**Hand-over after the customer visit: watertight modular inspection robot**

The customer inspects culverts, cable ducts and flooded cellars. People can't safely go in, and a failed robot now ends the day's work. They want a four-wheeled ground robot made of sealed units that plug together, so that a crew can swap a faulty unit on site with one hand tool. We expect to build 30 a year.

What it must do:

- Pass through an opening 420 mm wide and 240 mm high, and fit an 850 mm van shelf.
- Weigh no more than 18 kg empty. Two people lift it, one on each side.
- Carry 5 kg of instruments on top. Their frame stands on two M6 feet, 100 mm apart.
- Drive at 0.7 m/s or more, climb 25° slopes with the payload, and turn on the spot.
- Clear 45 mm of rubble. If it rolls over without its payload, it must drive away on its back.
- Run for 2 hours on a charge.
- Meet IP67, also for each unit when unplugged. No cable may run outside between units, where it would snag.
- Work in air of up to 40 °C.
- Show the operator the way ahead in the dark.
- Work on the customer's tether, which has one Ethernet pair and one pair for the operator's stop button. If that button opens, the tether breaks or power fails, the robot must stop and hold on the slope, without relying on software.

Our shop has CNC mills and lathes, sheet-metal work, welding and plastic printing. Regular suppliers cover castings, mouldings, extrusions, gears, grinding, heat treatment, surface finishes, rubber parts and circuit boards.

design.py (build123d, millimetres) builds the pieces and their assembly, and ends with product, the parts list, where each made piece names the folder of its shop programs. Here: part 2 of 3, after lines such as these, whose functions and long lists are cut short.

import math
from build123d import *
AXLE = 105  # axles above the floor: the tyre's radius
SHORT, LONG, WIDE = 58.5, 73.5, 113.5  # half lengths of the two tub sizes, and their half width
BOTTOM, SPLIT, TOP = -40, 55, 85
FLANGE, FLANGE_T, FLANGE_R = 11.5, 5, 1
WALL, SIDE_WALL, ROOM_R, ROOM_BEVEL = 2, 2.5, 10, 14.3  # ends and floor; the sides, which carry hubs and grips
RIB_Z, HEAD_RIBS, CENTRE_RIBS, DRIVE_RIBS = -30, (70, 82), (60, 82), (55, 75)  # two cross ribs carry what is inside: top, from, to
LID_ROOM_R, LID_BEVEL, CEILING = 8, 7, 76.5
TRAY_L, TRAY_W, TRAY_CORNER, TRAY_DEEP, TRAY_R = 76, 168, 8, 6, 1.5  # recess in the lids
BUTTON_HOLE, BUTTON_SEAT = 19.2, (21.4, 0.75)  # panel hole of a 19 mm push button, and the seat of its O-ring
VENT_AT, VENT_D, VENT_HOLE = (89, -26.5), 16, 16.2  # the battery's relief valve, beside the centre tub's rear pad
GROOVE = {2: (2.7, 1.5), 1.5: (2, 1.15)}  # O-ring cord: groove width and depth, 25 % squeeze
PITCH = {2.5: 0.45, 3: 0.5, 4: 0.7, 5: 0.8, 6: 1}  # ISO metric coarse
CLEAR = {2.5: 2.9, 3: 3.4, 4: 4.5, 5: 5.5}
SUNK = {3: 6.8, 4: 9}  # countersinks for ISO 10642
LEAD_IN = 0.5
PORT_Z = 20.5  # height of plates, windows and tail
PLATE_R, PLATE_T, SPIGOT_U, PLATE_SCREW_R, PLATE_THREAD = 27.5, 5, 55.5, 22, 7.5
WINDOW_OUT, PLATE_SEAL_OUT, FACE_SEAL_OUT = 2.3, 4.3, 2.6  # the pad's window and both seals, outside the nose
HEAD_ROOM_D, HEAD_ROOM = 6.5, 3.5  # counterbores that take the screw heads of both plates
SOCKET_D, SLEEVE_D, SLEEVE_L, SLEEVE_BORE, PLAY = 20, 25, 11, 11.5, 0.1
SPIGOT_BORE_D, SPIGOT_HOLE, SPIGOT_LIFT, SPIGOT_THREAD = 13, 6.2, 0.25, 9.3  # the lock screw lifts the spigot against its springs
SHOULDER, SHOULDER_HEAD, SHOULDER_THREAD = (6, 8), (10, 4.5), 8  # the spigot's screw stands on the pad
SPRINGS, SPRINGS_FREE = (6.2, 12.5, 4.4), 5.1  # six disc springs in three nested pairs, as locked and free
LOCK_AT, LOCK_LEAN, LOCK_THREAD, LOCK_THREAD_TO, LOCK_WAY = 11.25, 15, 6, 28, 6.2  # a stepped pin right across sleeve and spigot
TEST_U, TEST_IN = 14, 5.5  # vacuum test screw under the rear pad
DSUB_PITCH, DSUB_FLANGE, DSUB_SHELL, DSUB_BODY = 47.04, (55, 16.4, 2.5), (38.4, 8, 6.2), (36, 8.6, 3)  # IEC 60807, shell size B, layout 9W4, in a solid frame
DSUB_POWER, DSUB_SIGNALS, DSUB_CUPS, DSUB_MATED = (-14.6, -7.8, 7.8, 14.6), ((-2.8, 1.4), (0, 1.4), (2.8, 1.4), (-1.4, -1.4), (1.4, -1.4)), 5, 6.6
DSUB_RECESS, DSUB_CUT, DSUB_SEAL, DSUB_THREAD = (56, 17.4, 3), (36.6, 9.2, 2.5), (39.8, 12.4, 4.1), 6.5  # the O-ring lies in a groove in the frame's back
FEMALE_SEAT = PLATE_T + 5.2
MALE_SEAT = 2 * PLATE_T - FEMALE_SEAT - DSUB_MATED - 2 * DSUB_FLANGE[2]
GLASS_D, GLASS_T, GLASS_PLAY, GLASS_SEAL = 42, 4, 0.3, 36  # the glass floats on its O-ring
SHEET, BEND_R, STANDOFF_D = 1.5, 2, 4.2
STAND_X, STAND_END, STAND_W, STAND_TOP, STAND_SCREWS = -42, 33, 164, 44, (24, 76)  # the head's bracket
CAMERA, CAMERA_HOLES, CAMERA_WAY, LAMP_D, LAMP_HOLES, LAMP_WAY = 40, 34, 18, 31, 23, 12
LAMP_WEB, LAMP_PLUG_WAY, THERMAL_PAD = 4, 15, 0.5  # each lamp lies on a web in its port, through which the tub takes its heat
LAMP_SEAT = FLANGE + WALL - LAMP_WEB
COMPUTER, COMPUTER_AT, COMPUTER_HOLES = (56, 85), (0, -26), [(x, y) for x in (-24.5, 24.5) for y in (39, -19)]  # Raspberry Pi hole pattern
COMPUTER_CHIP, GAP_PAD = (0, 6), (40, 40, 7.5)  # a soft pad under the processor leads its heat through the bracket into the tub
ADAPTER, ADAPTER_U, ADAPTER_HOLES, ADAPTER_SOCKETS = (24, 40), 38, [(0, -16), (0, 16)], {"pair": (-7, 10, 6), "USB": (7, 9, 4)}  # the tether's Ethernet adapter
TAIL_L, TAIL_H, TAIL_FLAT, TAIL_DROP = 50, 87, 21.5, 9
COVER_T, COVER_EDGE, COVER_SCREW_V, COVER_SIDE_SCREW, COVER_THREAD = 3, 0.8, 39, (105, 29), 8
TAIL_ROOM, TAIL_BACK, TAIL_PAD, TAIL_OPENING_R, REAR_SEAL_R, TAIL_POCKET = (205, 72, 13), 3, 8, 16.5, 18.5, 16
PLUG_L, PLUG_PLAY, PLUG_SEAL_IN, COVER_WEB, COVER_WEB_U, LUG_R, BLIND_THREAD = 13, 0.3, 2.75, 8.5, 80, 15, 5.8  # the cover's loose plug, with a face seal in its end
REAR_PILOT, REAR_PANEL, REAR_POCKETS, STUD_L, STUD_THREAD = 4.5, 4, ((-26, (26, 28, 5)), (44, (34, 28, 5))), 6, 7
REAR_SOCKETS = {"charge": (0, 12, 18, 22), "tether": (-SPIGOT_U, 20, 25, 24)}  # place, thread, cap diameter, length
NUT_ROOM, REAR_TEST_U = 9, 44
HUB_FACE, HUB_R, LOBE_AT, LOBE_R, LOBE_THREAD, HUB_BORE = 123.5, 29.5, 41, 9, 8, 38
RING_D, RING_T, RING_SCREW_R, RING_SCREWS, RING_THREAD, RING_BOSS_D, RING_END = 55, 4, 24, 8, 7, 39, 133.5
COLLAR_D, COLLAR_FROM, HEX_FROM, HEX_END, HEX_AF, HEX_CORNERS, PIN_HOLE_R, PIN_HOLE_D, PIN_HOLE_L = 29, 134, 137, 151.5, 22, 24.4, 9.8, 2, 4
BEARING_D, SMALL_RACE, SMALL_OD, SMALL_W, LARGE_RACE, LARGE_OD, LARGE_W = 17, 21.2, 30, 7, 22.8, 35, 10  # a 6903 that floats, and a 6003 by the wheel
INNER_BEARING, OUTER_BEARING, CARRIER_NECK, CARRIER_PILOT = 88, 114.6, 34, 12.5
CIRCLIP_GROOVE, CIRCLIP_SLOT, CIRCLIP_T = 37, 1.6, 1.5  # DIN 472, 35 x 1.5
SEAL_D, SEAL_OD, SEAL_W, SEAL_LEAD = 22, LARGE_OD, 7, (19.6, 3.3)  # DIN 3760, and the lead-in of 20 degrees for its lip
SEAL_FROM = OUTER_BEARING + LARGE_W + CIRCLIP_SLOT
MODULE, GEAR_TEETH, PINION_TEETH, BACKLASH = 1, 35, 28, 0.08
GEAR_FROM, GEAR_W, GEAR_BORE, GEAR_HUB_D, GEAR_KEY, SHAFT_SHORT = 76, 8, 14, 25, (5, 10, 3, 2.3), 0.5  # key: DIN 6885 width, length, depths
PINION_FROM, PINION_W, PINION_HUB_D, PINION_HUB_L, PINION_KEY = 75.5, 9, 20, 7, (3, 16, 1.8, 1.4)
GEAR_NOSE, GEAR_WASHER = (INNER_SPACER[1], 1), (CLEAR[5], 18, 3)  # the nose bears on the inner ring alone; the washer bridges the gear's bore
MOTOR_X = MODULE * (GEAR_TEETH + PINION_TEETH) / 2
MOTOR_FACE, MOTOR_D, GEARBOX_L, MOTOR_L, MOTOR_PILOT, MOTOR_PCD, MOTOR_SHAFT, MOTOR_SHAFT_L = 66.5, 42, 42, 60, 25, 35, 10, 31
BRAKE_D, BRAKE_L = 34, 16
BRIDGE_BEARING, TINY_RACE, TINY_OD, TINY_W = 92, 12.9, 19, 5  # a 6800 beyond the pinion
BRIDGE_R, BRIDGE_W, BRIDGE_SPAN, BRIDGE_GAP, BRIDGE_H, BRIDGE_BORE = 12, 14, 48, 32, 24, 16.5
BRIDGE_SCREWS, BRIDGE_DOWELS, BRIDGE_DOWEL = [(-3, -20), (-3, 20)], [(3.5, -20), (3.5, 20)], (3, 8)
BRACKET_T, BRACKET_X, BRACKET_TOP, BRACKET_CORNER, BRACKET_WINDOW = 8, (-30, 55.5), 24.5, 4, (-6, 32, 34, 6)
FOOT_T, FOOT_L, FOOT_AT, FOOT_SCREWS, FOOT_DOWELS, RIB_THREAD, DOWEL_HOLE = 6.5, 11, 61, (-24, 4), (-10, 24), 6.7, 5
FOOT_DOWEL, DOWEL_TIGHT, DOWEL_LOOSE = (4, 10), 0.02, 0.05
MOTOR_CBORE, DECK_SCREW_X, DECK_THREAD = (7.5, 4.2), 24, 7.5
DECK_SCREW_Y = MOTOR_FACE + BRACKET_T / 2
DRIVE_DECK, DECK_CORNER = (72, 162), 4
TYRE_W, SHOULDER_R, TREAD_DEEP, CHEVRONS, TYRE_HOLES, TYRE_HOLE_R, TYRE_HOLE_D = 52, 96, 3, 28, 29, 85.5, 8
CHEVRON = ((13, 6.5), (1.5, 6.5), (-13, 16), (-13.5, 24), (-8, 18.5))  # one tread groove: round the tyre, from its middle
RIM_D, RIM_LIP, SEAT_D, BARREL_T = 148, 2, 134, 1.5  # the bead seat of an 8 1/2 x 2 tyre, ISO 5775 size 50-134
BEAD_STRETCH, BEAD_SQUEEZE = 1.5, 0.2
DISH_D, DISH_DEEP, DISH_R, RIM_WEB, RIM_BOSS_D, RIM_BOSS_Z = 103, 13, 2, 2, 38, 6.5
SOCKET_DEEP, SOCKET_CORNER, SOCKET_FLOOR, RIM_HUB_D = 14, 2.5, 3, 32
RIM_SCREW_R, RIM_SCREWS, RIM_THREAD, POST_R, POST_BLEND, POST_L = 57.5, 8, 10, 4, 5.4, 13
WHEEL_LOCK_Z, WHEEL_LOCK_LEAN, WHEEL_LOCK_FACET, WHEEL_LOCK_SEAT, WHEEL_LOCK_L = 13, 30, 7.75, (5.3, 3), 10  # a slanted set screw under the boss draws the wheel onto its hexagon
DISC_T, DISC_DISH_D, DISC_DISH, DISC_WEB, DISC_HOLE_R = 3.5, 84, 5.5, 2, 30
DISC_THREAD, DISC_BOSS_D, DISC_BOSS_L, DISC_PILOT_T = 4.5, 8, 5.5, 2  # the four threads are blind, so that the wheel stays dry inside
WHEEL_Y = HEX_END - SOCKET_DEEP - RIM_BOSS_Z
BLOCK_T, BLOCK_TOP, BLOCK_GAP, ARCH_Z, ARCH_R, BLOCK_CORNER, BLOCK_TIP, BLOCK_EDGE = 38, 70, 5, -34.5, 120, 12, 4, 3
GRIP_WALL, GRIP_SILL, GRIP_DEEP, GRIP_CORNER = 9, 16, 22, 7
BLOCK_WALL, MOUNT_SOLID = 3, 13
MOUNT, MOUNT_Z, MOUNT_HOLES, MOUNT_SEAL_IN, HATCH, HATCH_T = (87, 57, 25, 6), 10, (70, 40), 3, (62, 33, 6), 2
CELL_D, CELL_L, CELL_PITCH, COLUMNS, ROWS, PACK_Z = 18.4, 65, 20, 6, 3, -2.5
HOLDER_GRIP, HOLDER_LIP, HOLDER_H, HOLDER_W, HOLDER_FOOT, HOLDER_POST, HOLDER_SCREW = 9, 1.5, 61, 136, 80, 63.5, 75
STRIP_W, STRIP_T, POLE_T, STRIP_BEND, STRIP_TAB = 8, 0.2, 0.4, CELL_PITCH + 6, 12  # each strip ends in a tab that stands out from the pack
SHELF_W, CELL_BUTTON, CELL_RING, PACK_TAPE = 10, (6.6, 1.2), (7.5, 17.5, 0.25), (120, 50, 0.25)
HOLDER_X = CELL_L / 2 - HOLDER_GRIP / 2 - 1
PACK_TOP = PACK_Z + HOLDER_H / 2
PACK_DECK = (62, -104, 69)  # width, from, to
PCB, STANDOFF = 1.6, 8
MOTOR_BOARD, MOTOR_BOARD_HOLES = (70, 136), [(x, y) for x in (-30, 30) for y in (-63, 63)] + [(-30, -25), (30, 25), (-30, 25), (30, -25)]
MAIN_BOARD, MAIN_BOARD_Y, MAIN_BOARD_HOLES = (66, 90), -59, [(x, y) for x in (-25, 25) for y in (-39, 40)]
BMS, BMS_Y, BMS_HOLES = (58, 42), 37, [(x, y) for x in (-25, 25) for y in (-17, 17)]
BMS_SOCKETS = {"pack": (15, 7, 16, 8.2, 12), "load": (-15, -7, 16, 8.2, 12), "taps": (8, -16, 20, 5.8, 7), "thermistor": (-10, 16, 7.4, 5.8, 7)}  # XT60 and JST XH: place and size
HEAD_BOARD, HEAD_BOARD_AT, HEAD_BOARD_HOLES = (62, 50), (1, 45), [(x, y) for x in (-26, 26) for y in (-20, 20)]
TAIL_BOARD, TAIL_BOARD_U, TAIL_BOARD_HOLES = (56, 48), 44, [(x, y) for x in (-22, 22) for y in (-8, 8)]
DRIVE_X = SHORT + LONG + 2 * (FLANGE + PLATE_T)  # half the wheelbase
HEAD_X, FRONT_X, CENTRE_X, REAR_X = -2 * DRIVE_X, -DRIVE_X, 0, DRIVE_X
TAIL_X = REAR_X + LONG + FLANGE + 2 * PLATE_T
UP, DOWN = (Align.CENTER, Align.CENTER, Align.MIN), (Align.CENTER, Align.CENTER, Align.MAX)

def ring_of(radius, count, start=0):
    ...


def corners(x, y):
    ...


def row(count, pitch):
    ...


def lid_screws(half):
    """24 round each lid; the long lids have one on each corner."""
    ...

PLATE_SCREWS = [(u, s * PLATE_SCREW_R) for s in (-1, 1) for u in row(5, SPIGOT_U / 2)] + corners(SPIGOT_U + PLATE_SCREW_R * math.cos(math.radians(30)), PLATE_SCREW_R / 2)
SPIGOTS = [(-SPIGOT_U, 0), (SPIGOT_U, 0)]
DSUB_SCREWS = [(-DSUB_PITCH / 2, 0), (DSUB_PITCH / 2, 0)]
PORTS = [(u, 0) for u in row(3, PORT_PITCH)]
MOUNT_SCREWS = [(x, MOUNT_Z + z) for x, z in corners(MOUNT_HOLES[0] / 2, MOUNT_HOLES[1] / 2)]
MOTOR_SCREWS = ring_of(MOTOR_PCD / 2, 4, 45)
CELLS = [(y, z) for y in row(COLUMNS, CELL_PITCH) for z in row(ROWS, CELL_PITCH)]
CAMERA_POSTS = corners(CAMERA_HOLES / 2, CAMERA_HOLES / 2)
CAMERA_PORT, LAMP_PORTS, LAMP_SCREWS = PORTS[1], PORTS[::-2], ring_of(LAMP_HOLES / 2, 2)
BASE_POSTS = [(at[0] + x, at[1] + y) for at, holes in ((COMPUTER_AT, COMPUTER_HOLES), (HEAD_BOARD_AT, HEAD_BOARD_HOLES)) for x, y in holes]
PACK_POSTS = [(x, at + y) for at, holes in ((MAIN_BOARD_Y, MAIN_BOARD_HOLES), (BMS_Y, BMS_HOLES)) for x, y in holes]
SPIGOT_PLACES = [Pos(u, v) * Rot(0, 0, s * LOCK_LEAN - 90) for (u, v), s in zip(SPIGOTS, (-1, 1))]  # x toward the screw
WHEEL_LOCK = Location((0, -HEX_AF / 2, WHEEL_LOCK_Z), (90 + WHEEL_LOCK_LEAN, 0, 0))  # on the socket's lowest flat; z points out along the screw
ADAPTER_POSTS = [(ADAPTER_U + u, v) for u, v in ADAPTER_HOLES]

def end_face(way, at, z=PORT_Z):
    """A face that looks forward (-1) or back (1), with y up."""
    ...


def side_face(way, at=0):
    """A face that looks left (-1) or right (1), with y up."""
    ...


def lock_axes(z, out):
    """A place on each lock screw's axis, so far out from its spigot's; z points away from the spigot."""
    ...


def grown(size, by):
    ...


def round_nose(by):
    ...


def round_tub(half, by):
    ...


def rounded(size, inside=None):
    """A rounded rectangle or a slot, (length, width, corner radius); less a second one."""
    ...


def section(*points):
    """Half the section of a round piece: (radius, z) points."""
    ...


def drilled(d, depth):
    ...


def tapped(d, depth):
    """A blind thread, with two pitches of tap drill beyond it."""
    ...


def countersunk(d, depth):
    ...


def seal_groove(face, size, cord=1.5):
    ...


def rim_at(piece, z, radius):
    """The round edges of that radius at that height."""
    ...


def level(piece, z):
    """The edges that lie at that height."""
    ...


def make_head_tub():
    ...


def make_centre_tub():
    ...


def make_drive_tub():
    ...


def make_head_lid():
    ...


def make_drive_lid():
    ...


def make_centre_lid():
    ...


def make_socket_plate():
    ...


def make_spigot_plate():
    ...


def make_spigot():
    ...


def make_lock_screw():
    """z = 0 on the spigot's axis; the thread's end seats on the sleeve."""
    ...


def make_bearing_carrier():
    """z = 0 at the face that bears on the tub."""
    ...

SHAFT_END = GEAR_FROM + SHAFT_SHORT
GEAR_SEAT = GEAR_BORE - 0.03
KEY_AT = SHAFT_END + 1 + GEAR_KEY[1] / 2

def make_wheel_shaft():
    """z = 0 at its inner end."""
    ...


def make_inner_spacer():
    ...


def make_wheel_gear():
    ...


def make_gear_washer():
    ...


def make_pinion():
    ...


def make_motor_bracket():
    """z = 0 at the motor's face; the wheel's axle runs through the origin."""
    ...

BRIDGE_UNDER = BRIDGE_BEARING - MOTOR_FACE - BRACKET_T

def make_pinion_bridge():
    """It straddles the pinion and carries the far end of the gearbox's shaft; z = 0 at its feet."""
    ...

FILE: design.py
# ================================================================ wheel
def rim_bays():
    """The rim's hollow: eight bays between the posts that take the disc's screws."""
    inside = SEAT_D / 2 - BARREL_T
    with BuildSketch() as bays:
        Circle(inside)
        with PolarLocations(inside, RIM_SCREWS):
            SlotCenterToCenter(2 * (inside - RIM_SCREW_R), 2 * POST_R, mode=Mode.SUBTRACT)
        fillet([v for v in bays.vertices() if abs(math.hypot(v.X, v.Y) - inside) < 1e-4], POST_BLEND)
    return bays.sketch


def sectors(inside, outside):
    """Eight pockets between the disc's screws."""
    with BuildSketch() as pockets:
        Circle(outside)
        Circle(inside, mode=Mode.SUBTRACT)
        with PolarLocations(RIM_SCREW_R, RIM_SCREWS):
            Rectangle(RIM_SCREW_R, 2 * POST_R, mode=Mode.SUBTRACT)
        fillet(pockets.vertices(), POST_BLEND)
    return pockets.sketch


def rim_troughs():
    """The bays' deep ends, outside the dish."""
    return sectors(DISH_D / 2 + RIM_WEB, SEAT_D / 2 - BARREL_T)


def disc_pockets():
    return sectors(DISC_DISH_D / 2 + 2 * DISC_WEB, SEAT_D / 2 - BARREL_T - DISC_PILOT_T)


def rim_socket():
    with BuildSketch() as socket:
        RegularPolygon(HEX_AF / 2, 6, major_radius=False)
        fillet(socket.vertices(), SOCKET_CORNER)
    return socket.sketch


def make_rim():
    seat, posts, floor = TYRE_W - RIM_LIP - PLAY, TYRE_W - DISC_T, RIM_BOSS_Z + SOCKET_DEEP
    with BuildPart() as rim:
        revolve(section((0, RIM_BOSS_Z), (RIM_BOSS_D / 2, RIM_BOSS_Z), (RIM_BOSS_D / 2, DISH_DEEP), (DISH_D / 2, DISH_DEEP), (DISH_D / 2, 0), (RIM_D / 2, 0), (RIM_D / 2, RIM_LIP),
                        (SEAT_D / 2, RIM_LIP), (SEAT_D / 2, seat), (SEAT_D / 2 - BARREL_T, seat), (SEAT_D / 2 - BARREL_T, posts), (0, posts)), Axis.Z)
        fillet(level(rim, DISH_DEEP) + rim_at(rim, 0, DISH_D / 2) + level(rim, RIM_BOSS_Z), DISH_R)
        chamfer(rim_at(rim, 0, RIM_D / 2) + rim_at(rim, seat, SEAT_D / 2), LEAD_IN)
        extrude(Plane.XY.offset(DISH_DEEP + RIM_WEB) * rim_bays(), TYRE_W, mode=Mode.SUBTRACT)
        extrude(Plane.XY.offset(RIM_LIP) * rim_troughs(), DISH_DEEP, mode=Mode.SUBTRACT)
        with Locations((0, 0, posts - POST_L)):
            drilled(SEAT_D - 2 * BARREL_T, posts - POST_L - DISH_DEEP - RIM_WEB)  # the posts are undercut
        with Locations((0, 0, DISH_DEEP)):
            Cylinder(RIM_HUB_D / 2, floor + SOCKET_FLOOR - DISH_DEEP, align=UP)
        extrude(Plane.XY.offset(RIM_BOSS_Z) * rim_socket(), SOCKET_DEEP, mode=Mode.SUBTRACT)
        chamfer([e for e in level(rim, RIM_BOSS_Z) if e.position_at(0).length < math.hypot(RIM_HUB_D / 2, RIM_BOSS_Z)], LEAD_IN)
        with Locations(WHEEL_LOCK * Pos(0, 0, WHEEL_LOCK_FACET)):
            Box(RIM_BOSS_D, DISH_DEEP - RIM_BOSS_Z, DISH_R, align=UP, mode=Mode.SUBTRACT)
            drilled(5, WHEEL_LOCK_L)
        with Locations((0, 0, posts)), PolarLocations(RIM_SCREW_R, RIM_SCREWS):
            tapped(4, RIM_THREAD)
    return rim.part


def make_wheel_disc():
    """z = 0 at its outer face."""
    pilot, back = SEAT_D / 2 - BARREL_T - PLAY / 2, DISC_DISH_D / 2 + DISC_WEB
    with BuildPart() as disc:
        revolve(section((0, -DISC_DISH), (DISC_DISH_D / 2, -DISC_DISH), (DISC_DISH_D / 2, 0), (RIM_D / 2, 0), (RIM_D / 2, -RIM_LIP), (pilot, -RIM_LIP), (pilot, -DISC_T),
                        (back, -DISC_T), (back, -DISC_DISH - DISC_WEB), (0, -DISC_DISH - DISC_WEB)), Axis.Z)
        fillet(level(disc, -DISC_DISH) + rim_at(disc, 0, DISC_DISH_D / 2), DISH_R)
        chamfer(rim_at(disc, 0, RIM_D / 2) + rim_at(disc, -DISC_T, pilot), LEAD_IN)
        with PolarLocations(RIM_SCREW_R, RIM_SCREWS):
            countersunk(4, DISC_T)
        extrude(Plane.XY.offset(-RIM_LIP) * disc_pockets(), RIM_LIP - DISC_T, mode=Mode.SUBTRACT)
        with Locations((0, 0, -DISC_DISH)), PolarLocations(DISC_HOLE_R, 4):
            Cylinder(DISC_BOSS_D / 2, DISC_WEB + DISC_BOSS_L, align=DOWN)
            tapped(4, DISC_THREAD)
    return disc.part


def tyre_body(sunk):
    """The tyre about its middle plane, with its crown sunk by so much."""
    half, bead, heel, lip = TYRE_W / 2, TYRE_W / 2 - RIM_LIP + BEAD_SQUEEZE, SEAT_D / 2 - BEAD_STRETCH, RIM_D / 2 + 0.3
    with BuildPart() as body:
        with BuildSketch(Plane.XZ):
            with BuildLine():
                ThreePointArc((SHOULDER_R - sunk / 2, -half), (AXLE - sunk, 0), (SHOULDER_R - sunk / 2, half))
                Polyline((SHOULDER_R - sunk / 2, half), (lip, half), (lip, bead), (heel, bead), (heel, -bead), (lip, -bead), (lip, -half), (SHOULDER_R - sunk / 2, -half))
            make_face()
        revolve(axis=Axis.Z)
    return body.part


def make_tyre():
    with BuildPart() as tread:
        with BuildSketch(*[Rot(0, 0, k * 360 / CHEVRONS) * Plane.YZ.offset(SHOULDER_R - 6).location for k in range(CHEVRONS)]):
            for side in (-1, 1):
                Polygon(*[(-along, side * across) for along, across in CHEVRON[::-side]], align=None)
        extrude(amount=AXLE - SHOULDER_R + 8)
        add(tyre_body(TREAD_DEEP), mode=Mode.SUBTRACT)
    with BuildPart() as tyre:
        add(tyre_body(0))
        add(tread.part, mode=Mode.SUBTRACT)
        with PolarLocations(TYRE_HOLE_R, TYRE_HOLES, 90):
            Cylinder(TYRE_HOLE_D / 2, TYRE_W, mode=Mode.SUBTRACT)
        with PolarLocations(TYRE_HOLE_R, TYRE_HOLES, 90 + 180 / TYRE_HOLES), Locations((0, 0, -TYRE_W / 2), (0, 0, TYRE_W / 2)):
            Cylinder(1, 3, mode=Mode.SUBTRACT)
    return tyre.part


# ================================================================ side blocks
def block_outline(wall=0, sill=0):
    """Between the two tyres, over an arch."""
    with BuildSketch() as outline:
        with Locations((0, BLOCK_TOP - wall)):
            Rectangle(DRIVE_X, 2 * BLOCK_TOP, align=(Align.CENTER, Align.MAX))
        with Locations((-DRIVE_X, 0), (DRIVE_X, 0)):
            Circle(AXLE + BLOCK_GAP + wall, mode=Mode.SUBTRACT)
        with Locations((0, ARCH_Z - ARCH_R)):
            Circle(ARCH_R + sill, mode=Mode.SUBTRACT)
        fillet([v for v in outline.vertices() if v.Y > BLOCK_TOP / 2], GRIP_CORNER if wall else BLOCK_CORNER)
        fillet(outline.vertices().group_by(Axis.Y)[0], GRIP_CORNER if wall else BLOCK_TIP)
    return outline.sketch


def make_side_block():
    """z = 0 at the face that bears on the centre tub."""
    length, width, high, corner = MOUNT
    outside = high + BLOCK_T
    with BuildPart() as block:
        extrude(Plane.XY.offset(high) * block_outline(), BLOCK_T)
        fillet(level(block, outside), BLOCK_EDGE)
        fillet(level(block, high), BLOCK_EDGE / 2)
        extrude(Plane.XY.offset(outside) * block_outline(GRIP_WALL, GRIP_SILL), -GRIP_DEEP, mode=Mode.SUBTRACT)
        fillet(level(block, outside - GRIP_DEEP), BLOCK_EDGE + 1)
        fillet(block.faces().sort_by(Axis.Z)[-1].inner_wires()[0].edges(), BLOCK_EDGE)
        extrude(Pos(0, MOUNT_Z) * rounded((length, width, corner)), high)
        fillet(level(block, 0), BLOCK_EDGE / 2)
        seal_groove(Plane((0, MOUNT_Z, 0), (1, 0, 0), (0, 0, -1)), grown((length, width, corner), -MOUNT_SEAL_IN))
        extrude(Pos(0, MOUNT_Z) * rounded(HATCH), HATCH_T + 0.3, mode=Mode.SUBTRACT)
        extrude(Pos(0, MOUNT_Z) * rounded(grown(HATCH, -2)), high, mode=Mode.SUBTRACT)  # hollow under its hatch
        extrude(Plane.XY.offset(MOUNT_SOLID) * Pos(0, MOUNT_Z) * rounded(grown((length, width, corner), -BLOCK_WALL)), high + BLOCK_WALL - MOUNT_SOLID, mode=Mode.SUBTRACT)
        extrude(Plane.XY.offset(high + BLOCK_WALL) * block_outline(BLOCK_WALL, BLOCK_WALL), BLOCK_T - GRIP_DEEP - 2 * BLOCK_WALL, mode=Mode.SUBTRACT)
        with BuildSketch(Plane.XY.offset(high + BLOCK_WALL)):  # the grip's frame is hollow too
            add(block_outline(BLOCK_WALL, BLOCK_WALL))
            add(block_outline(GRIP_WALL - BLOCK_WALL, GRIP_SILL - BLOCK_WALL), mode=Mode.SUBTRACT)
        extrude(amount=BLOCK_T - 2 * BLOCK_WALL, mode=Mode.SUBTRACT)
        with Locations(*[Location((x, y, 0), (180, 0, 0)) for x, y in MOUNT_SCREWS]):
            drilled(5, 10)  # for M4 heat-set inserts
    return block.part


def make_block_hatch():
    with BuildPart() as hatch:
        extrude(rounded(grown(HATCH, -0.3)), HATCH_T)
        chamfer(level(hatch, 0), LEAD_IN)
    return hatch.part


# ================================================================ decks, battery holders, boards
def deck(size, middle, screws, posts):
    with BuildPart() as plate:
        extrude(Pos(0, middle) * rounded((*size, DECK_CORNER)), SHEET)
        with Locations((0, 0, SHEET)):
            with Locations(*screws):
                drilled(CLEAR[3], SHEET)
            with Locations(*posts):
                drilled(STANDOFF_D, SHEET)
    return plate.part


DRIVE_DECK_PLAN = (DRIVE_DECK, 0, corners(DECK_SCREW_X, DECK_SCREW_Y), MOTOR_BOARD_HOLES)
PACK_DECK_PLAN = ((PACK_DECK[0], PACK_DECK[2] - PACK_DECK[1]), (PACK_DECK[1] + PACK_DECK[2]) / 2, corners(HOLDER_X, HOLDER_POST), PACK_POSTS)


def make_drive_deck():
    return deck(*DRIVE_DECK_PLAN)


def make_battery_deck():
    return deck(*PACK_DECK_PLAN)


def make_head_bracket():
    back, base = STAND_X + SHEET, RIB_Z + SHEET
    with BuildPart() as bracket:
        with BuildSketch(Plane.XZ) as side:
            with BuildLine():
                Polyline((STAND_X, RIB_Z), (STAND_END, RIB_Z), (STAND_END, base), (back, base), (back, STAND_TOP), (STAND_X, STAND_TOP), close=True)
            make_face()
            fillet(side.vertices().sort_by_distance((STAND_X, RIB_Z))[0], BEND_R + SHEET)
            fillet(side.vertices().sort_by_distance((back, base))[0], BEND_R)
        extrude(amount=STAND_W / 2, both=True)
        fillet(level(bracket, STAND_TOP).filter_by(Axis.X) + bracket.edges().filter_by(Axis.Z).group_by(Axis.X)[-1], DECK_CORNER)
        with Locations(end_face(-1, -STAND_X)):
            drilled(CAMERA_WAY, SHEET)
            with Locations(PORTS[0], PORTS[2]):
                drilled(LAMP_WAY, SHEET)
            with Locations(*CAMERA_POSTS, *[(-u, v) for u, v in ADAPTER_POSTS]):
                drilled(STANDOFF_D, SHEET)
        with Locations((0, 0, base)):
            with Locations(*corners(*STAND_SCREWS)):
                drilled(CLEAR[4], SHEET)
            with Locations(*BASE_POSTS):
                drilled(STANDOFF_D, SHEET)
    return bracket.part


def make_cell_holder():
    """z = 0 at the cells' ends, which stand toward -z; y = 0 at the middle row."""
    rib, middle = RIB_Z - PACK_Z, HOLDER_X - CELL_L / 2
    with BuildPart() as holder:
        with BuildSketch(Plane.XY.offset(-HOLDER_GRIP - 1)):
            with Locations((0, rib)):
                Rectangle(HOLDER_W, HOLDER_H / 2 - rib, align=(Align.CENTER, Align.MIN))
                Rectangle(2 * HOLDER_FOOT, FOOT_T, align=(Align.CENTER, Align.MIN))
            RectangleRounded(COLUMNS * CELL_PITCH, HOLDER_H, CELL_PITCH / 2)
        extrude(amount=HOLDER_GRIP + 1 + HOLDER_LIP)
        with Locations(*CELLS):
            drilled(CELL_D + 0.4, HOLDER_GRIP + 1)
        with BuildSketch():  # channels for the nickel strips
            with GridLocations(CELL_PITCH, 0, COLUMNS, 1):
                Rectangle(STRIP_W + 1, 2 * (STRIP_BEND + PLAY))
            with GridLocations(0, CELL_PITCH, 1, ROWS):
                Rectangle((COLUMNS - 1) * CELL_PITCH, STRIP_W + 1)
        extrude(amount=HOLDER_LIP, mode=Mode.SUBTRACT)
        with Locations((0, HOLDER_H / 2)), GridLocations((COLUMNS - 1) * CELL_PITCH, 0, 2, 1):  # shelves that cover and steady the poles' tabs
            Box(SHELF_W, HOLDER_H / 2 - STRIP_BEND - PLAY, STRIP_TAB, align=(Align.CENTER, Align.MAX, Align.MIN))
        with Locations(*[Location((x, HOLDER_H / 2, middle), (-90, 0, 0)) for x in row(2, 2 * HOLDER_POST)]):
            drilled(4, 8)  # for M3 heat-set inserts
        with Locations(*[Location((x, rib + FOOT_T, middle), (-90, 0, 0)) for x in row(2, 2 * HOLDER_SCREW)]):
            drilled(CLEAR[4], FOOT_T)
    return holder.part


def bare_board(size, holes, d):
    with BuildPart() as board:
        extrude(rounded((*size, 2)), PCB)
        with Locations((0, 0, PCB)), Locations(*holes):
            drilled(d, PCB)
    return board.part


def make_motor_board():
    return bare_board(MOTOR_BOARD, MOTOR_BOARD_HOLES, 3.2)


def make_main_board():
    return bare_board(MAIN_BOARD, MAIN_BOARD_HOLES, 3.2)


def make_head_board():
    return bare_board(HEAD_BOARD, HEAD_BOARD_HOLES, 2.7)


def make_tail_board():
    return bare_board(TAIL_BOARD, TAIL_BOARD_HOLES, 3.2)


def make_lamp_board():
    with BuildPart() as board:
        Cylinder(LAMP_D / 2, PCB, align=UP)
        with Locations((0, 0, PCB)), PolarLocations(LAMP_HOLES / 2, 2):
            drilled(2.7, PCB)
    return board.part


def make_lamp_thermal_pad():
    """Glass-reinforced, heat-conducting silicone sheet of 1.5 W/m K; it also insulates the board's copper from the tub."""
    with BuildPart() as pad:
        with BuildSketch():
            Circle(LAMP_D / 2)
            Circle(LAMP_PLUG_WAY / 2, mode=Mode.SUBTRACT)
            with Locations(*LAMP_SCREWS):
                Circle(CLEAR[2.5] / 2, mode=Mode.SUBTRACT)
        extrude(amount=THERMAL_PAD)
    return pad.part


# ================================================================ bought parts
CAP_HEAD, KEY_AF = {2.5: 4.5, 3: 5.5, 4: 7, 5: 8.5}, {2.5: 2, 3: 2.5, 4: 3, 5: 4}
BUTTON_D, BUTTON_HEAD, BUTTON_HEAD_H, BUTTON_CAP, BUTTON_TRAVEL, BUTTON_THREAD, BUTTON_DEEP, BUTTON_TABS = 19, 22, 2, 14.5, 2.5, 16, 30, 7
HOLDER_WASHER = (4.3, 9, 0.8)
VENT_HEAD, VENT_THREAD, VENT_BORE, VENT_NUT, VENT_SEAL = (24, 9), 8, 10, 19, 18
CAMERA_POST, BASE_POST, LENS_L = 6, 8, 18
DESICCANT = (16, 50, 5)
REAR_TAIL, NUT_T, NUT_PANEL = 14, 3, 2
MOTOR_BACK, OUTLET_X, OUTLET_TOP, GROMMET = GEARBOX_L + MOTOR_L, 10, 21, 1.5
MOTOR_LEADS = {"phases": (MOTOR_BACK - 16, 4.5), "hall": (MOTOR_BACK - 5, 3), "brake": (MOTOR_BACK + BRAKE_L / 2, 2.5)}  # they leave upward: distance from the face, and diameter


def key_socket(top, across, depth):
    with BuildSketch(Plane.XY.offset(top)) as hexagon:
        RegularPolygon(across / 2, 6, major_radius=False)
    extrude(hexagon.sketch, -depth, mode=Mode.SUBTRACT)


def shank(d, length):
    return (0, -length), (0.38 * d, -length), (d / 2, 0.12 * d - length)


def cap_screw(d, length):
    r = CAP_HEAD[d] / 2
    with BuildPart() as screw:
        revolve(section(*shank(d, length), (d / 2, 0), (r, 0), (r, 0.9 * d), (r - 0.1 * d, d), (0, d)), Axis.Z)
        key_socket(d, KEY_AF[d], 0.55 * d)
    return screw.part


def button_screw(length):
    """ISO 7380, M3."""
    with BuildPart() as screw:
        with BuildSketch(Plane.XZ):
            with BuildLine():
                Polyline((1.2, 1.65), (0, 1.65), *shank(3, length), (1.5, 0), (2.85, 0), (2.85, 0.25))
                RadiusArc((2.85, 0.25), (1.2, 1.65), -3.4)
            make_face()
        revolve(axis=Axis.Z)
        key_socket(1.65, 2, 1.1)
    return screw.part


def sunk_screw(d, length):
    with BuildPart() as screw:
        revolve(section(*shank(d, length), (d / 2, -0.62 * d), (1.12 * d, 0), (0, 0)), Axis.Z)
        key_socket(0, (d + 1) / 2, 0.45 * d)
    return screw.part


def set_screw(d, length, tip):
    with BuildPart() as screw:
        revolve(section((0, -length), (tip / 2, -length), (d / 2, (d - tip) / 2 - length), (d / 2, 0), (0, 0)), Axis.Z)
        key_socket(0, d / 2, 0.6 * d)
    return screw.part


def make_spigot_screw():
    """A shoulder screw; z = 0 where its shoulder seats."""
    (d, length), (head, high) = SHOULDER, SHOULDER_HEAD
    with BuildPart() as screw:
        revolve(section(*shank(5, SHOULDER_THREAD), (2.5, 0), (d / 2, 0), (d / 2, length), (head / 2, length), (head / 2, length + high), (0, length + high)), Axis.Z)
        chamfer(level(screw, length + high), 0.4)
        key_socket(length + high, 3, 2.4)
    return screw.part


def make_relief_valve():
    """z = 0 on the wall's face; gas lifts the poppet in its head and leaves by the side holes."""
    (head, high), (width, depth) = VENT_HEAD, GROOVE[1.5]
    groove = (VENT_SEAL + 1.5 - width) / 2
    with BuildPart() as valve:
        revolve(section((VENT_BORE / 2, -VENT_THREAD), (VENT_D / 2, -VENT_THREAD), (VENT_D / 2, 0), (groove, 0), (groove, depth), (groove + width, depth), (groove + width, 0),
                        (head / 2, 0), (head / 2, high), (0, high), (0, 2), (VENT_BORE / 2, 2)), Axis.Z)
        chamfer(level(valve, high), 0.8)
        with PolarLocations(head / 2, 6), Locations(Location((0, 0, 0.6 * high), (0, 90, 0))):
            drilled(4, 4)
    return valve.part


def ring(bore, outside, height, align=UP):
    with BuildPart() as sleeve:
        Cylinder(outside / 2, height, align=align)
        Cylinder(bore / 2, height, align=align, mode=Mode.SUBTRACT)
    return sleeve.part


def panel_nut(thread, across):
    """As it sits behind a panel whose face is z = 0."""
    with BuildPart() as nut:
        with BuildSketch(Plane.XY.offset(-NUT_PANEL)):
            RegularPolygon(across / 2, 6, major_radius=False)
            Circle(thread / 2 + 0.04, mode=Mode.SUBTRACT)
        extrude(amount=-NUT_T)
    return nut.part


def slotted_nut(thread):
    """A ring nut for a tube key, which reaches it in its counterbore; placed as a panel nut."""
    with BuildPart() as nut:
        with BuildSketch(Plane.XY.offset(-NUT_PANEL)):
            Circle(thread / 2 + 3.5)
            Circle(thread / 2 + 0.04, mode=Mode.SUBTRACT)
            with PolarLocations(thread / 2 + 3.5, 4):
                Rectangle(3, 3, mode=Mode.SUBTRACT)
        extrude(amount=-NUT_T)
    return nut.part


def make_grommet():
    bore, outside, flange = 8, LAMP_WAY + 4, 1.5
    with BuildPart() as grommet:
        with Locations((0, 0, flange / 2), (0, 0, -SHEET - flange / 2)):
            Cylinder(outside / 2, flange)
        fillet(grommet.edges().filter_by(GeomType.CIRCLE), 0.4 * flange)
        Cylinder(LAMP_WAY / 2, SHEET, align=DOWN)
        with Locations((0, 0, flange)):
            drilled(bore, SHEET + 2 * flange)
    return grommet.part


def round_seal(bore, cord=1.5):
    with BuildPart() as seal:
        Torus((bore + cord) / 2, cord / 2)
    return seal.part


def laid_seal(size, cord=1.5):
    """An O-ring as it lies in its groove."""
    path = rounded(size).wire()
    with BuildPart() as seal:
        with BuildSketch(Plane(path @ 0, z_dir=path % 0)):
            Circle(cord / 2)
        sweep(path=path)
    return seal.part


def o_ring(size, cord=1.5):
    length, width, radius = size
    return f"O-ring {(2 * (length + width) - (8 - 2 * math.pi) * radius) / math.pi - cord:.0f} x {cord}, NBR 70"


def dowel_pin(d, length):
    with BuildPart() as pin:
        Cylinder(d / 2, length, align=UP)
        chamfer(pin.edges().filter_by(GeomType.CIRCLE), 0.1 * d)
    return pin.part


def parallel_key(size):
    """DIN 6885 A."""
    with BuildPart() as key:
        with BuildSketch():
            SlotOverall(size[1], size[0])
        extrude(amount=size[0])
        chamfer(level(key, 0) + level(key, size[0]), 0.04 * size[0] + 0.1)
    return key.part


def make_circlip():
    outer, width, lug, gap = CIRCLIP_GROOVE / 2, 3.4, 4.8, 6.8
    with BuildPart() as clip:
        with BuildSketch():
            Circle(outer)
            with Locations((0, -0.2 * width)):
                Circle(outer - 0.8 * width, mode=Mode.SUBTRACT)
            with Locations(*[(s * (gap / 2 + 2), lug / 2 + 1 - outer) for s in (-1, 1)]):
                Circle(2.1)
                Circle(1, mode=Mode.SUBTRACT)
            Rectangle(gap, 2 * outer, align=(Align.CENTER, Align.MAX), mode=Mode.SUBTRACT)
        extrude(amount=CIRCLIP_T)
    return clip.part


def make_shaft_seal():
    """Its closed back lies on z = 0; the open side, with the sprung lip, faces the water."""
    r, room = SEAL_D / 2, (SEAL_OD - SEAL_D) / 2
    case = [(0.93, 0), (1, 0.1), (1, 0.9), (0.93, 1), (0.76, 1), (0.72, 0.95), (0.72, 0.28)]
    lip = [(0.3, 0.28), (0.25, 0.42), (0.4, 0.6), (0.36, 0.88), (0.23, 0.95), (0, 0.72), (0.2, 0.28), (0.22, 0)]
    with BuildPart() as seal:
        revolve(section(*[(r + a * room, b * SEAL_W) for a, b in case], *[(r + a * SEAL_W, b * SEAL_W) for a, b in lip]), Axis.Z)
    return seal.part


def make_gearbox():
    with BuildPart() as box:
        Cylinder(MOTOR_D / 2, GEARBOX_L, align=DOWN)
        chamfer(box.edges().filter_by(GeomType.CIRCLE), 0.4)
        Cylinder(MOTOR_PILOT / 2 - 0.02, 2.5, align=UP)
        with Locations(*MOTOR_SCREWS):
            drilled(4, 8)
        Cylinder(MOTOR_SHAFT / 2 + 0.05, 16, mode=Mode.SUBTRACT)
    return box.part


def lead_outlet(kind):
    back, d = MOTOR_LEADS[kind]
    with Locations(Location((OUTLET_X, 0, -back), (-90, 0, 0))):
        Cylinder(d / 2 + GROMMET, OUTLET_TOP, align=UP)


def make_brake():
    with BuildPart() as brake:
        with Locations((0, 0, -MOTOR_BACK)):
            Cylinder(BRAKE_D / 2, BRAKE_L, align=DOWN)
        chamfer(brake.edges().group_by(Axis.Z)[0], 0.8)
        lead_outlet("brake")
    return brake.part


def make_motor():
    with BuildPart() as motor:
        with Locations((0, 0, -GEARBOX_L)):
            Cylinder(MOTOR_D / 2, MOTOR_L, align=DOWN)
        fillet(motor.edges().group_by(Axis.Z)[0], 1.5)
        with BuildSketch(Plane.XY.offset(10 - MOTOR_BACK)):  # seam of the Hall sensors' cap
            Circle(MOTOR_D / 2)
            Circle(MOTOR_D / 2 - 0.4, mode=Mode.SUBTRACT)
        extrude(amount=0.6, mode=Mode.SUBTRACT)
        lead_outlet("phases")
        lead_outlet("hall")
    return motor.part


def make_motor_shaft():
    width, length, deep, _ = PINION_KEY
    with BuildPart() as shaft:
        with Locations((0, 0, MOTOR_SHAFT_L)):
            Cylinder(MOTOR_SHAFT / 2 - 0.01, MOTOR_SHAFT_L + 7.9, align=DOWN)
        chamfer(level(shaft, MOTOR_SHAFT_L), 0.4)
        with BuildSketch(Plane.YZ.offset(MOTOR_SHAFT / 2 - deep)):
            with Locations((0, PINION_FROM - MOTOR_FACE + length / 2)):
                SlotOverall(length, width, rotation=90)
        extrude(amount=deep, mode=Mode.SUBTRACT)
    return shaft.part


def dsub_shell(by):
    length, width, _ = DSUB_SHELL
    with BuildSketch() as shell:
        Trapezoid(length + 1.4 + 2 * by, width + 2 * by, 80, rotation=180)
        fillet(shell.vertices(), 2.2 + by)
    return shell.sketch


def dsub(male):
    """9W4, potted in a solid frame; z = 0 at the frame's back."""
    t, high = DSUB_FLANGE[2], DSUB_SHELL[2]
    with BuildPart() as plug:
        extrude(rounded((*DSUB_FLANGE[:2], 3)), t)
        seal_groove(-Plane.XY, DSUB_SEAL)
        extrude(rounded((*DSUB_BODY[:2], 2.5)), -DSUB_BODY[2])
        extrude(Plane.XY.offset(t) * dsub_shell(0.7 if male else 0), high - 0.3 * male)
        if male:
            extrude(Plane.XY.offset(t) * dsub_shell(0.05), high, mode=Mode.SUBTRACT)
        for places, d in (([(u, 0) for u in DSUB_POWER], 3.6), (DSUB_SIGNALS, 1)):
            with Locations(*[(u, v, t) for u, v in places]):
                Cylinder(d / 2, high - 0.7 * male, align=UP, mode=Mode.ADD if male else Mode.SUBTRACT)
            with Locations(*[(u, v, -DSUB_BODY[2]) for u, v in places]):
                Cylinder(d / 2 + 0.4, DSUB_CUPS, align=DOWN)
        with Locations(*[(u, v, t) for u, v in DSUB_SCREWS]):
            drilled(3.1, t)
    return plug.part

def rear_socket(_, thread, cap, length):
    """A sealed panel socket with its fluted cap on; z = 0 on the panel's face."""
    with BuildPart() as socket:
        revolve(section((0, -REAR_TAIL), (thread / 2, -REAR_TAIL), (thread / 2, 0), (cap / 2, 0), (cap / 2, 3), (cap / 2 - 2, 3), (cap / 2 - 2, 7), (cap / 2, 7), (cap / 2, length), (0, length)), Axis.Z)
        chamfer(level(socket, length), 1)
        with Locations((0, 0, length)), PolarLocations(cap / 2 + 0.9, 12):
            drilled(3, length - 9)
    return socket.part


def make_button_body():
    with BuildPart() as body:
        Cylinder(BUTTON_HEAD / 2, BUTTON_HEAD_H, align=UP)
        chamfer(level(body, BUTTON_HEAD_H), 0.8)
        Cylinder(BUTTON_D / 2, BUTTON_THREAD, align=DOWN)
        Cylinder(BUTTON_D / 2 - 1, BUTTON_DEEP, align=DOWN)
        with Locations(*[(x, y, -BUTTON_DEEP) for x, y in [(0, 0), *ring_of(4.75, 4)]]):
            Box(0.5, 2.8, BUTTON_TABS, align=DOWN)
        with Locations((0, 0, BUTTON_HEAD_H)):
            drilled(BUTTON_CAP + 2.4, 0.5)  # the light ring
            drilled(BUTTON_CAP + 0.2, 2.5 + BUTTON_TRAVEL)
    return body.part


def make_button_cap():
    with BuildPart() as cap:
        with Locations((0, 0, BUTTON_HEAD_H + 0.3)):
            Cylinder(BUTTON_CAP / 2, 2.8, align=DOWN)
        fillet(cap.edges().sort_by(Axis.Z)[-1], 0.25)
    return cap.part


def make_window():
    with BuildPart() as glass:
        Cylinder(GLASS_D / 2, GLASS_T, align=DOWN)
        chamfer(glass.edges().filter_by(GeomType.CIRCLE), 0.3)
    return glass.part


def make_camera():
    with BuildPart() as camera:
        add(bare_board((CAMERA, CAMERA), CAMERA_POSTS, 2.7))
        Box(12, 5, 3.5, align=DOWN)  # its keyed socket
        with Locations((0, 0, PCB)):
            Box(17, 17, 6, align=UP)
            Cylinder(7, LENS_L - PCB, align=UP)
        with Locations((0, 0, LENS_L)):
            Cone(3, 6, 1.5, align=DOWN, mode=Mode.SUBTRACT)
    return camera.part


def make_computer():
    """With its USB and Ethernet sockets and its heat sink."""
    with BuildPart() as computer:
        add(bare_board(COMPUTER, COMPUTER_HOLES, 2.7))
        with Locations((0, -32, PCB)):
            Box(50, 20, 15, align=UP)
        with Locations((*COMPUTER_CHIP, PCB)):
            Box(34, 56, 3, align=UP)
            with GridLocations(4, 0, 9, 1):
                Box(1.2, 40, 11, align=UP)
    return computer.part


def make_gap_pad():
    """At its free thickness; the computer's four screws squeeze it."""
    with BuildPart() as pad:
        Box(*GAP_PAD, align=UP)
    return pad.part


def keyed_socket(x, y, length, width, height):
    """A shroud on a board, with a key slot in one side."""
    with Locations((x, y, PCB)):
        Box(length, width, height, align=UP)
        Box(length - 1.6, width - 1.6, height, align=UP, mode=Mode.SUBTRACT)
        with Locations((length / 4, width / 2, 1)):
            Box(1.2, 2, height, align=UP, mode=Mode.SUBTRACT)


def make_protection_board():
    with BuildPart() as board:
        add(bare_board(BMS, BMS_HOLES, 3.2))
        with Locations((-14, 5, PCB), (14, -5, PCB)), GridLocations(8, 0, 3, 1):
            Box(6.5, 9, 2.3, align=UP)  # its switching transistors
        for size in BMS_SOCKETS.values():
            keyed_socket(*size)
    return board.part


def make_tether_adapter():
    with BuildPart() as adapter:
        add(bare_board(ADAPTER, ADAPTER_HOLES, 2.7))
        for v, length, width in ADAPTER_SOCKETS.values():
            keyed_socket(0, v, length, width + 1, 5)
    return adapter.part


def make_cell():
    r, (button, high) = CELL_D / 2, CELL_BUTTON
    with BuildPart() as cell:
        revolve(section((0, 0), (r - 0.4, 0), (r, 0.5), (r, CELL_L - high - 0.5), (r - 0.4, CELL_L - high), (button / 2, CELL_L - high), (button / 2, CELL_L), (0, CELL_L)), Axis.Z)
    return cell.part


def make_pack_tape():
    with BuildPart() as tape:
        Box(*PACK_TAPE, align=UP)
    return tape.part


def nickel_strip(columns, thick):
    """A ladder over one or two columns of cells, with a solder tab bent out above the last."""
    with BuildPart() as strip:
        with BuildSketch():
            with GridLocations(CELL_PITCH, 0, columns, 1):
                Rectangle(STRIP_W, (ROWS - 1) * CELL_PITCH + STRIP_W)
            if columns > 1:
                with GridLocations(0, CELL_PITCH, 1, ROWS):
                    Rectangle(CELL_PITCH, STRIP_W)
        extrude(amount=thick)
        with Locations((row(columns, CELL_PITCH)[-1], STRIP_BEND)):
            Box(STRIP_W, STRIP_BEND, thick, align=(Align.CENTER, Align.MAX, Align.MIN))
            Box(STRIP_W, thick, STRIP_TAB, align=(Align.CENTER, Align.MAX, Align.MIN))
    return strip.part


def make_hex_standoff():
    across, undercut = 5.5, 1.5 * PITCH[3]
    with BuildPart() as post:
        Cylinder(0.59 * across, STANDOFF, align=UP)
        chamfer(post.edges().filter_by(GeomType.CIRCLE), 0.08 * across)
        with BuildSketch():
            RegularPolygon(across / 2, 6, major_radius=False, rotation=30)
        extrude(amount=STANDOFF, mode=Mode.INTERSECT)
        with Locations((0, 0, STANDOFF)):
            drilled(3, 6)
        Cylinder(1.5 - 0.65 * PITCH[3], undercut, align=DOWN)
        with Locations((0, 0, -undercut)):
            Cylinder(1.5, STUD_L - undercut, align=DOWN)
        chamfer(post.edges().group_by(Axis.Z)[0], 0.6 * PITCH[3])
    return post.part


def make_desiccant():
    with BuildPart() as pad:
        extrude(rounded((*DESICCANT[:2], 5)), -DESICCANT[2])
        fillet(level(pad, -DESICCANT[2]), 2)
    return pad.part


# ================================================================ assembly
def on(faces, places, z=0):
    """Each of the places on each of the faces."""
    return [face * Pos(u, v, z) for face in faces for u, v in places]


def copies(piece, places):
    return [place * piece for place in places]


def names(piece, count=1, set_number=0):
    """The names of one set of copies."""
    return [f"{piece}-{set_number * count + k + 1}" for k in range(count)]


def toward(place, way=(0, 0, 1)):
    return [round(v, 5) for v in (place * Pos(*way)).position - place.position]


def spot(place, point):
    return [round(v, 3) for v in (place * Pos(*point)).position]


def cable(d, finish, module, *way):
    """A lead of that module from corner to corner, with its bends at three and a half diameters."""
    way = [(module * Pos(*point)).position for point in way]
    legs = [(b - a).normalized() for a, b in zip(way, way[1:])]
    stops = [(way[0], legs[0])]
    for corner, before, after in zip(way[1:], legs, legs[1:]):
        setback = 3.5 * d * math.tan(math.radians(before.get_angle(after)) / 2)
        stops += [(corner - before * setback, before), (corner + after * setback, after)]
    stops.append((way[-1], legs[-1]))
    return {"d": d, "finish": f"{finish} rubber", "through": [["centre", [round(v, 2) for v in at], [round(v, 4) for v in along]] for at, along in stops]}


def arch(start, riser, top, end):
    """The corners of a lead that runs level to a place where it can rise, crosses overhead and comes down on its socket."""
    return start, (*riser, start[2]), (*riser, top), (*end[:2], top), end


def thread(d, start, end, male=False, pitch=None):
    return {"male": male, "d": d, "pitch": pitch or PITCH[d], "from": list(start), "to": list(end)}


if __name__ == "__main__":
    MIDDLE, FLIP, HALVES = [(0, 0)], Rot(180, 0, 0), (SHORT, LONG, SHORT, LONG)
    head, front, centre, rear = modules = [Pos(x, 0, AXLE) for x in (HEAD_X, FRONT_X, CENTRE_X, REAR_X)]
    tail = Pos(TAIL_X, 0, AXLE + PORT_Z)
    cover, stern = tail * end_face(-1, 0, 0).location, tail * end_face(1, TAIL_L, 0).location
    fronts = [m * end_face(-1, half + FLANGE).location for m, half in zip(modules[1:], HALVES[1:])] + [cover]
    backs = [m * end_face(1, half + FLANGE).location for m, half in zip(modules, HALVES)]
    hubs = [m * side_face(way).location for m in (front, rear) for way in (-1, 1)]
    wheels = [hub * Pos(0, 0, WHEEL_Y) for hub in hubs]
    motors = [hub * Pos(MOTOR_X, 0, MOTOR_FACE) for hub in hubs]
    pinions = [hub * Pos(MOTOR_X, 0, 0) * Rot(0, 0, 180 / PINION_TEETH) for hub in hubs]
    feet = [hub * Location((0, RIB_Z, FOOT_AT), (-90, 0, 0)) for hub in hubs]
    flanks = [centre * side_face(way, WIDE).location for way in (-1, 1)]
    bow, stand = head * end_face(-1, SHORT + FLANGE).location, head * end_face(-1, -STAND_X - SHEET).location
    ports = on([bow], PORTS)
    camera, lamp_seats = stand * Pos(0, 0, CAMERA_POST), on([bow], LAMP_PORTS, -LAMP_SEAT)
    lamps = on(lamp_seats, MIDDLE, THERMAL_PAD)
    computer, head_board = on([head], [COMPUTER_AT, HEAD_BOARD_AT], RIB_Z + BASE_POST)
    drive_decks, pack_deck = on([front, rear], MIDDLE, BRACKET_TOP), centre * Pos(0, 0, PACK_TOP)
    motor_boards = on(drive_decks, MIDDLE, STANDOFF)
    main_board, bms = on([pack_deck], [(0, MAIN_BOARD_Y), (0, BMS_Y)], STANDOFF)
    tail_board = stern * Pos(TAIL_BOARD_U, 0, -REAR_PILOT - STANDOFF) * FLIP
    pack_ends = [centre * end_face(way, CELL_L / 2, PACK_Z).location for way in (-1, 1)]
    # the columns point back and forward in turn: the pack's plus is at the back of the first, its minus at the back of the last
    cells = [centre * end_face(-1 if k // ROWS % 2 else 1, -CELL_L / 2, PACK_Z + z).location for k, (y, z) in enumerate(CELLS)]
    cells = [Pos(0, y, 0) * place for place, (y, _) in zip(cells, CELLS)]
    links = on(pack_ends[:1], [(u, 0) for u in row(3, -2 * CELL_PITCH)]) + on(pack_ends[1:], [(u, 0) for u in row(2, 2 * CELL_PITCH)])
    poles = on(pack_ends[1:], [(u, 0) for u in row(2, (COLUMNS - 1) * CELL_PITCH)])
    button = centre * Pos(0, 0, TOP - TRAY_DEEP)
    charge, tether = on([stern], [(size[0], 0) for size in REAR_SOCKETS.values()], PLATE_T)
    test_ports = [back * Location((TEST_U, -PLATE_R, -TEST_IN), (90, 0, 0)) for back in backs] + [stern * Pos(REAR_TEST_U, 0, PLATE_T)]
    locks = [face * axis for face in fronts for axis in lock_axes(PLATE_T - LOCK_AT, 0)]
    vent = centre * end_face(1, SHORT).location * Pos(*VENT_AT)
    bridges = on(motors, MIDDLE, BRACKET_T)
    wheel_locks = [wheel * WHEEL_LOCK * Pos(0, 0, WHEEL_LOCK_L - WHEEL_LOCK_SEAT[1]) for wheel in wheels]
    stand_back = head * end_face(1, STAND_X).location
    set_screws = [pinion * Location((0, MOTOR_SHAFT / 2 - 0.01 + 6, PINION_FROM + PINION_W + PINION_HUB_L / 2), (-90, 0, 0)) for pinion in pinions]
    seated = {cord: cord / 2 - depth for cord, (_, depth) in GROOVE.items()}
    flush = {d: (2.24 * d - SUNK[d]) / 2 for d in SUNK}
    lid_seals = {half: round_tub(half, 0.5) for half in (SHORT, LONG)}
    tail_seal, block_seal = grown(TAIL_ROOM, -PLUG_SEAL_IN), grown((*MOUNT[:2], MOUNT[3]), -MOUNT_SEAL_IN)
    m3x10, m4x12, button_m3x6, button_m3x8, button_m3x10 = cap_screw(3, 10), cap_screw(4, 12), button_screw(6), button_screw(8), button_screw(10)
    m4x10 = cap_screw(4, 10)

    assembly = Compound(children=[
        centre * make_centre_tub(),  # Centre tub
        head * make_head_tub(),  # Head tub
        *copies(make_drive_tub(), [front, rear]),  # Drive tub
        head * make_head_lid(),  # Head lid
        centre * make_centre_lid(),  # Centre lid
        *copies(make_drive_lid(), [front, rear]),  # Drive lid
        *copies(laid_seal(lid_seals[SHORT], 2), on([head, centre], MIDDLE, SPLIT + seated[2])),  # Short lid seal
        *copies(laid_seal(lid_seals[LONG], 2), on([front, rear], MIDDLE, SPLIT + seated[2])),  # Long lid seal
        *copies(m3x10, [p for m, half in zip(modules, HALVES) for p in on([m], lid_screws(half), SPLIT + FLANGE_T)]),  # Lid screw
        *copies(make_desiccant(), on(modules, [(-28, 0)], CEILING) + on([cover], [(COVER_WEB_U + 8.75, 0)], -COVER_T)),  # Desiccant
        *copies(m4x10, test_ports),  # Test screw
        *copies(make_socket_plate(), fronts),  # Socket plate
        *copies(make_spigot_plate(), backs),  # Spigot plate
        *copies(laid_seal(round_nose(PLATE_SEAL_OUT)), on(fronts + backs, MIDDLE, seated[1.5])),  # Plate seal
        *copies(laid_seal(round_nose(FACE_SEAL_OUT)), on(backs, MIDDLE, PLATE_T + seated[1.5])),  # Joint seal
        *copies(button_m3x10, on(fronts + [stern], PLATE_SCREWS, PLATE_T)),  # Plate screw
        *copies(button_m3x8, on(backs, PLATE_SCREWS, PLATE_T - HEAD_ROOM)),  # Spigot plate screw
        *copies(make_spigot(), [back * Pos(0, 0, PLATE_T + SPIGOT_LIFT) * place for back in backs for place in SPIGOT_PLACES]),  # Spigot
        *copies(ring(*SPRINGS, DOWN), on(backs, SPIGOTS, SHOULDER[1])),  # Spigot springs
        *copies(make_spigot_screw(), on(backs, SPIGOTS)),  # Spigot screw
        *copies(make_lock_screw(), locks),  # Lock screw
        *copies(dsub(False), on(fronts, MIDDLE, FEMALE_SEAT)),  # Bus socket
        *copies(dsub(True), on(backs, MIDDLE, MALE_SEAT)),  # Bus plug
        *copies(laid_seal(DSUB_SEAL), on(fronts, MIDDLE, FEMALE_SEAT - seated[1.5]) + on(backs, MIDDLE, MALE_SEAT - seated[1.5])),  # Connector seal
        *copies(button_m3x8, on(fronts, DSUB_SCREWS, FEMALE_SEAT + DSUB_FLANGE[2]) + on(backs, DSUB_SCREWS, MALE_SEAT + DSUB_FLANGE[2])),  # Connector screw
        # wheel drives: front left, front right, rear left, rear right
        *copies(make_bearing_carrier(), on(hubs, MIDDLE, HUB_FACE)),  # Bearing carrier
        *copies(round_seal(HUB_BORE), on(hubs, MIDDLE, HUB_FACE + seated[1.5])),  # Carrier seal
        *copies(m3x10, on(hubs, ring_of(RING_SCREW_R, RING_SCREWS), HUB_FACE + RING_T)),  # Carrier screw
        *copies(ring(LARGE_RACE + 0.2, LARGE_OD, LARGE_W), on(hubs, MIDDLE, OUTER_BEARING)),  # Wheel bearing outer ring
        *copies(ring(BEARING_D, LARGE_RACE, LARGE_W), on(hubs, MIDDLE, OUTER_BEARING)),  # Wheel bearing inner ring
        *copies(ring(SMALL_RACE + 0.2, SMALL_OD, SMALL_W), on(hubs, MIDDLE, INNER_BEARING)),  # Bearing outer ring
        *copies(ring(BEARING_D, SMALL_RACE, SMALL_W), on(hubs, MIDDLE, INNER_BEARING)),  # Bearing inner ring
        *copies(make_inner_spacer(), on(hubs, MIDDLE, INNER_BEARING + SMALL_W)),  # Inner spacer
        *copies(make_circlip(), on(hubs, MIDDLE, OUTER_BEARING + LARGE_W + 0.05)),  # Circlip
        *copies(make_shaft_seal(), on(hubs, MIDDLE, SEAL_FROM)),  # Shaft seal
        *copies(make_wheel_shaft(), on(hubs, MIDDLE, SHAFT_END)),  # Wheel shaft
        *copies(parallel_key(GEAR_KEY), [hub * Location((GEAR_SEAT / 2 - GEAR_KEY[2], 0, KEY_AT), (0, 90, 0)) for hub in hubs]),  # Gear key
        *copies(make_wheel_gear(), on(hubs, MIDDLE, GEAR_FROM)),  # Wheel gear
        *copies(make_gear_washer(), on(hubs, MIDDLE, GEAR_FROM - GEAR_WASHER[2])),  # Gear washer
        *copies(cap_screw(5, 12), [hub * Pos(0, 0, GEAR_FROM - GEAR_WASHER[2]) * FLIP for hub in hubs]),  # Gear screw
        *copies(make_motor_bracket(), on(hubs, MIDDLE, MOTOR_FACE)),  # Motor bracket
        *copies(dowel_pin(*FOOT_DOWEL), on(feet, [(x, 0) for x in FOOT_DOWELS], -DOWEL_HOLE)),  # Dowel
        *copies(m4x12, on(feet, [(x, 0) for x in FOOT_SCREWS], FOOT_T)),  # Foot screw
        *copies(make_gearbox(), motors),  # Gearbox
        *copies(make_motor(), motors),  # Motor
        *copies(make_brake(), motors),  # Brake
        *copies(make_motor_shaft(), on(pinions, MIDDLE, MOTOR_FACE)),  # Motor shaft
        *copies(m4x10, on(motors, MOTOR_SCREWS, BRACKET_T - MOTOR_CBORE[1])),  # Motor screw
        *copies(parallel_key(PINION_KEY), [p * Location((MOTOR_SHAFT / 2 - PINION_KEY[2], 0, PINION_FROM + PINION_KEY[1] / 2), (0, 90, 0)) for p in pinions]),  # Pinion key
        *copies(make_pinion(), on(pinions, MIDDLE, PINION_FROM)),  # Pinion
        *copies(set_screw(4, 6, 3), set_screws),  # Pinion screw
        *copies(make_pinion_bridge(), bridges),  # Pinion bridge
        *copies(ring(TINY_RACE + 0.2, TINY_OD, TINY_W), on(bridges, MIDDLE, BRIDGE_UNDER)),  # Pinion bearing outer ring
        *copies(ring(MOTOR_SHAFT, TINY_RACE, TINY_W), on(bridges, MIDDLE, BRIDGE_UNDER)),  # Pinion bearing inner ring
        *copies(dowel_pin(*BRIDGE_DOWEL), on(bridges, BRIDGE_DOWELS, -BRIDGE_DOWEL[1] / 2)),  # Bridge dowel
        *copies(cap_screw(3, 30), on(bridges, BRIDGE_SCREWS, BRIDGE_H)),  # Bridge screw
        *copies(make_rim(), wheels),  # Rim
        *copies(set_screw(5, WHEEL_LOCK_L, 3.8), wheel_locks),  # Wheel screw
        *copies(make_tyre(), on(wheels, MIDDLE, TYRE_W / 2)),  # Tyre
        *copies(make_wheel_disc(), on(wheels, MIDDLE, TYRE_W)),  # Wheel disc
        *copies(sunk_screw(4, 12), on(wheels, ring_of(RIM_SCREW_R, RIM_SCREWS), TYRE_W + flush[4])),  # Disc screw
        *copies(make_drive_deck(), drive_decks),  # Drive deck
        *copies(make_motor_board(), motor_boards),  # Motor board
        # centre
        *copies(make_side_block(), flanks),  # Side block
        *copies(make_block_hatch(), on(flanks, [(0, MOUNT_Z)], 0.3)),  # Block hatch
        *copies(laid_seal(block_seal), on(flanks, [(0, MOUNT_Z)], -seated[1.5])),  # Block seal
        *copies(ring(4, 5, 8, DOWN), [p * FLIP for p in on(flanks, MOUNT_SCREWS)]),  # Block insert
        *copies(m4x10, [p * FLIP for p in on(flanks, MOUNT_SCREWS, -SIDE_WALL)]),  # Block screw
        vent * make_relief_valve(),  # Relief valve
        vent * Pos(0, 0, -seated[1.5]) * round_seal(VENT_SEAL),  # Valve seal
        vent * Pos(0, 0, NUT_PANEL - WALL) * panel_nut(VENT_D, VENT_NUT),  # Valve nut
        *copies(make_cell_holder(), pack_ends),  # Cell holder
        *copies(make_cell(), cells),  # Cell
        *copies(ring(*CELL_RING), on(cells, MIDDLE, CELL_L - CELL_BUTTON[1])),  # Cell ring
        *copies(nickel_strip(2, STRIP_T), links),  # Link strip
        *copies(nickel_strip(1, POLE_T), poles),  # Pole strip
        *copies(make_pack_tape(), on(pack_ends, MIDDLE, HOLDER_LIP)),  # Pack tape
        *copies(ring(3, 4, 6, DOWN), on([pack_deck], PACK_DECK_PLAN[2])),  # Holder insert
        *copies(ring(*HOLDER_WASHER), on([centre], corners(HOLDER_X, HOLDER_SCREW), RIB_Z + FOOT_T)),  # Holder washer
        *copies(m4x12, on([centre], corners(HOLDER_X, HOLDER_SCREW), RIB_Z + FOOT_T + HOLDER_WASHER[2])),  # Holder screw
        pack_deck * make_battery_deck(),  # Battery deck
        *copies(button_m3x8, on(drive_decks, DRIVE_DECK_PLAN[2], SHEET) + on([pack_deck], PACK_DECK_PLAN[2], SHEET)),  # Deck screw
        *copies(ring(3, STANDOFF_D, STANDOFF), on(drive_decks, MOTOR_BOARD_HOLES) + on([pack_deck], PACK_POSTS)),  # Deck standoff
        main_board * make_main_board(),  # Main board
        bms * make_protection_board(),  # Protection board
        *copies(button_m3x6, on(motor_boards, MOTOR_BOARD_HOLES, PCB) + on([pack_deck], PACK_POSTS, STANDOFF + PCB)),  # Board screw
        button * make_button_body(),  # Button body
        button * make_button_cap(),  # Button cap
        centre * Pos(0, 0, CEILING + NUT_PANEL) * panel_nut(BUTTON_D, BUTTON_HEAD),  # Button nut
        button * Pos(0, 0, 0.5 - BUTTON_SEAT[1]) * round_seal(BUTTON_D, 1),  # Button seal
        # head
        *copies(round_seal(GLASS_SEAL), on(ports, MIDDLE, seated[1.5] - GLASS_T)),  # Window seal
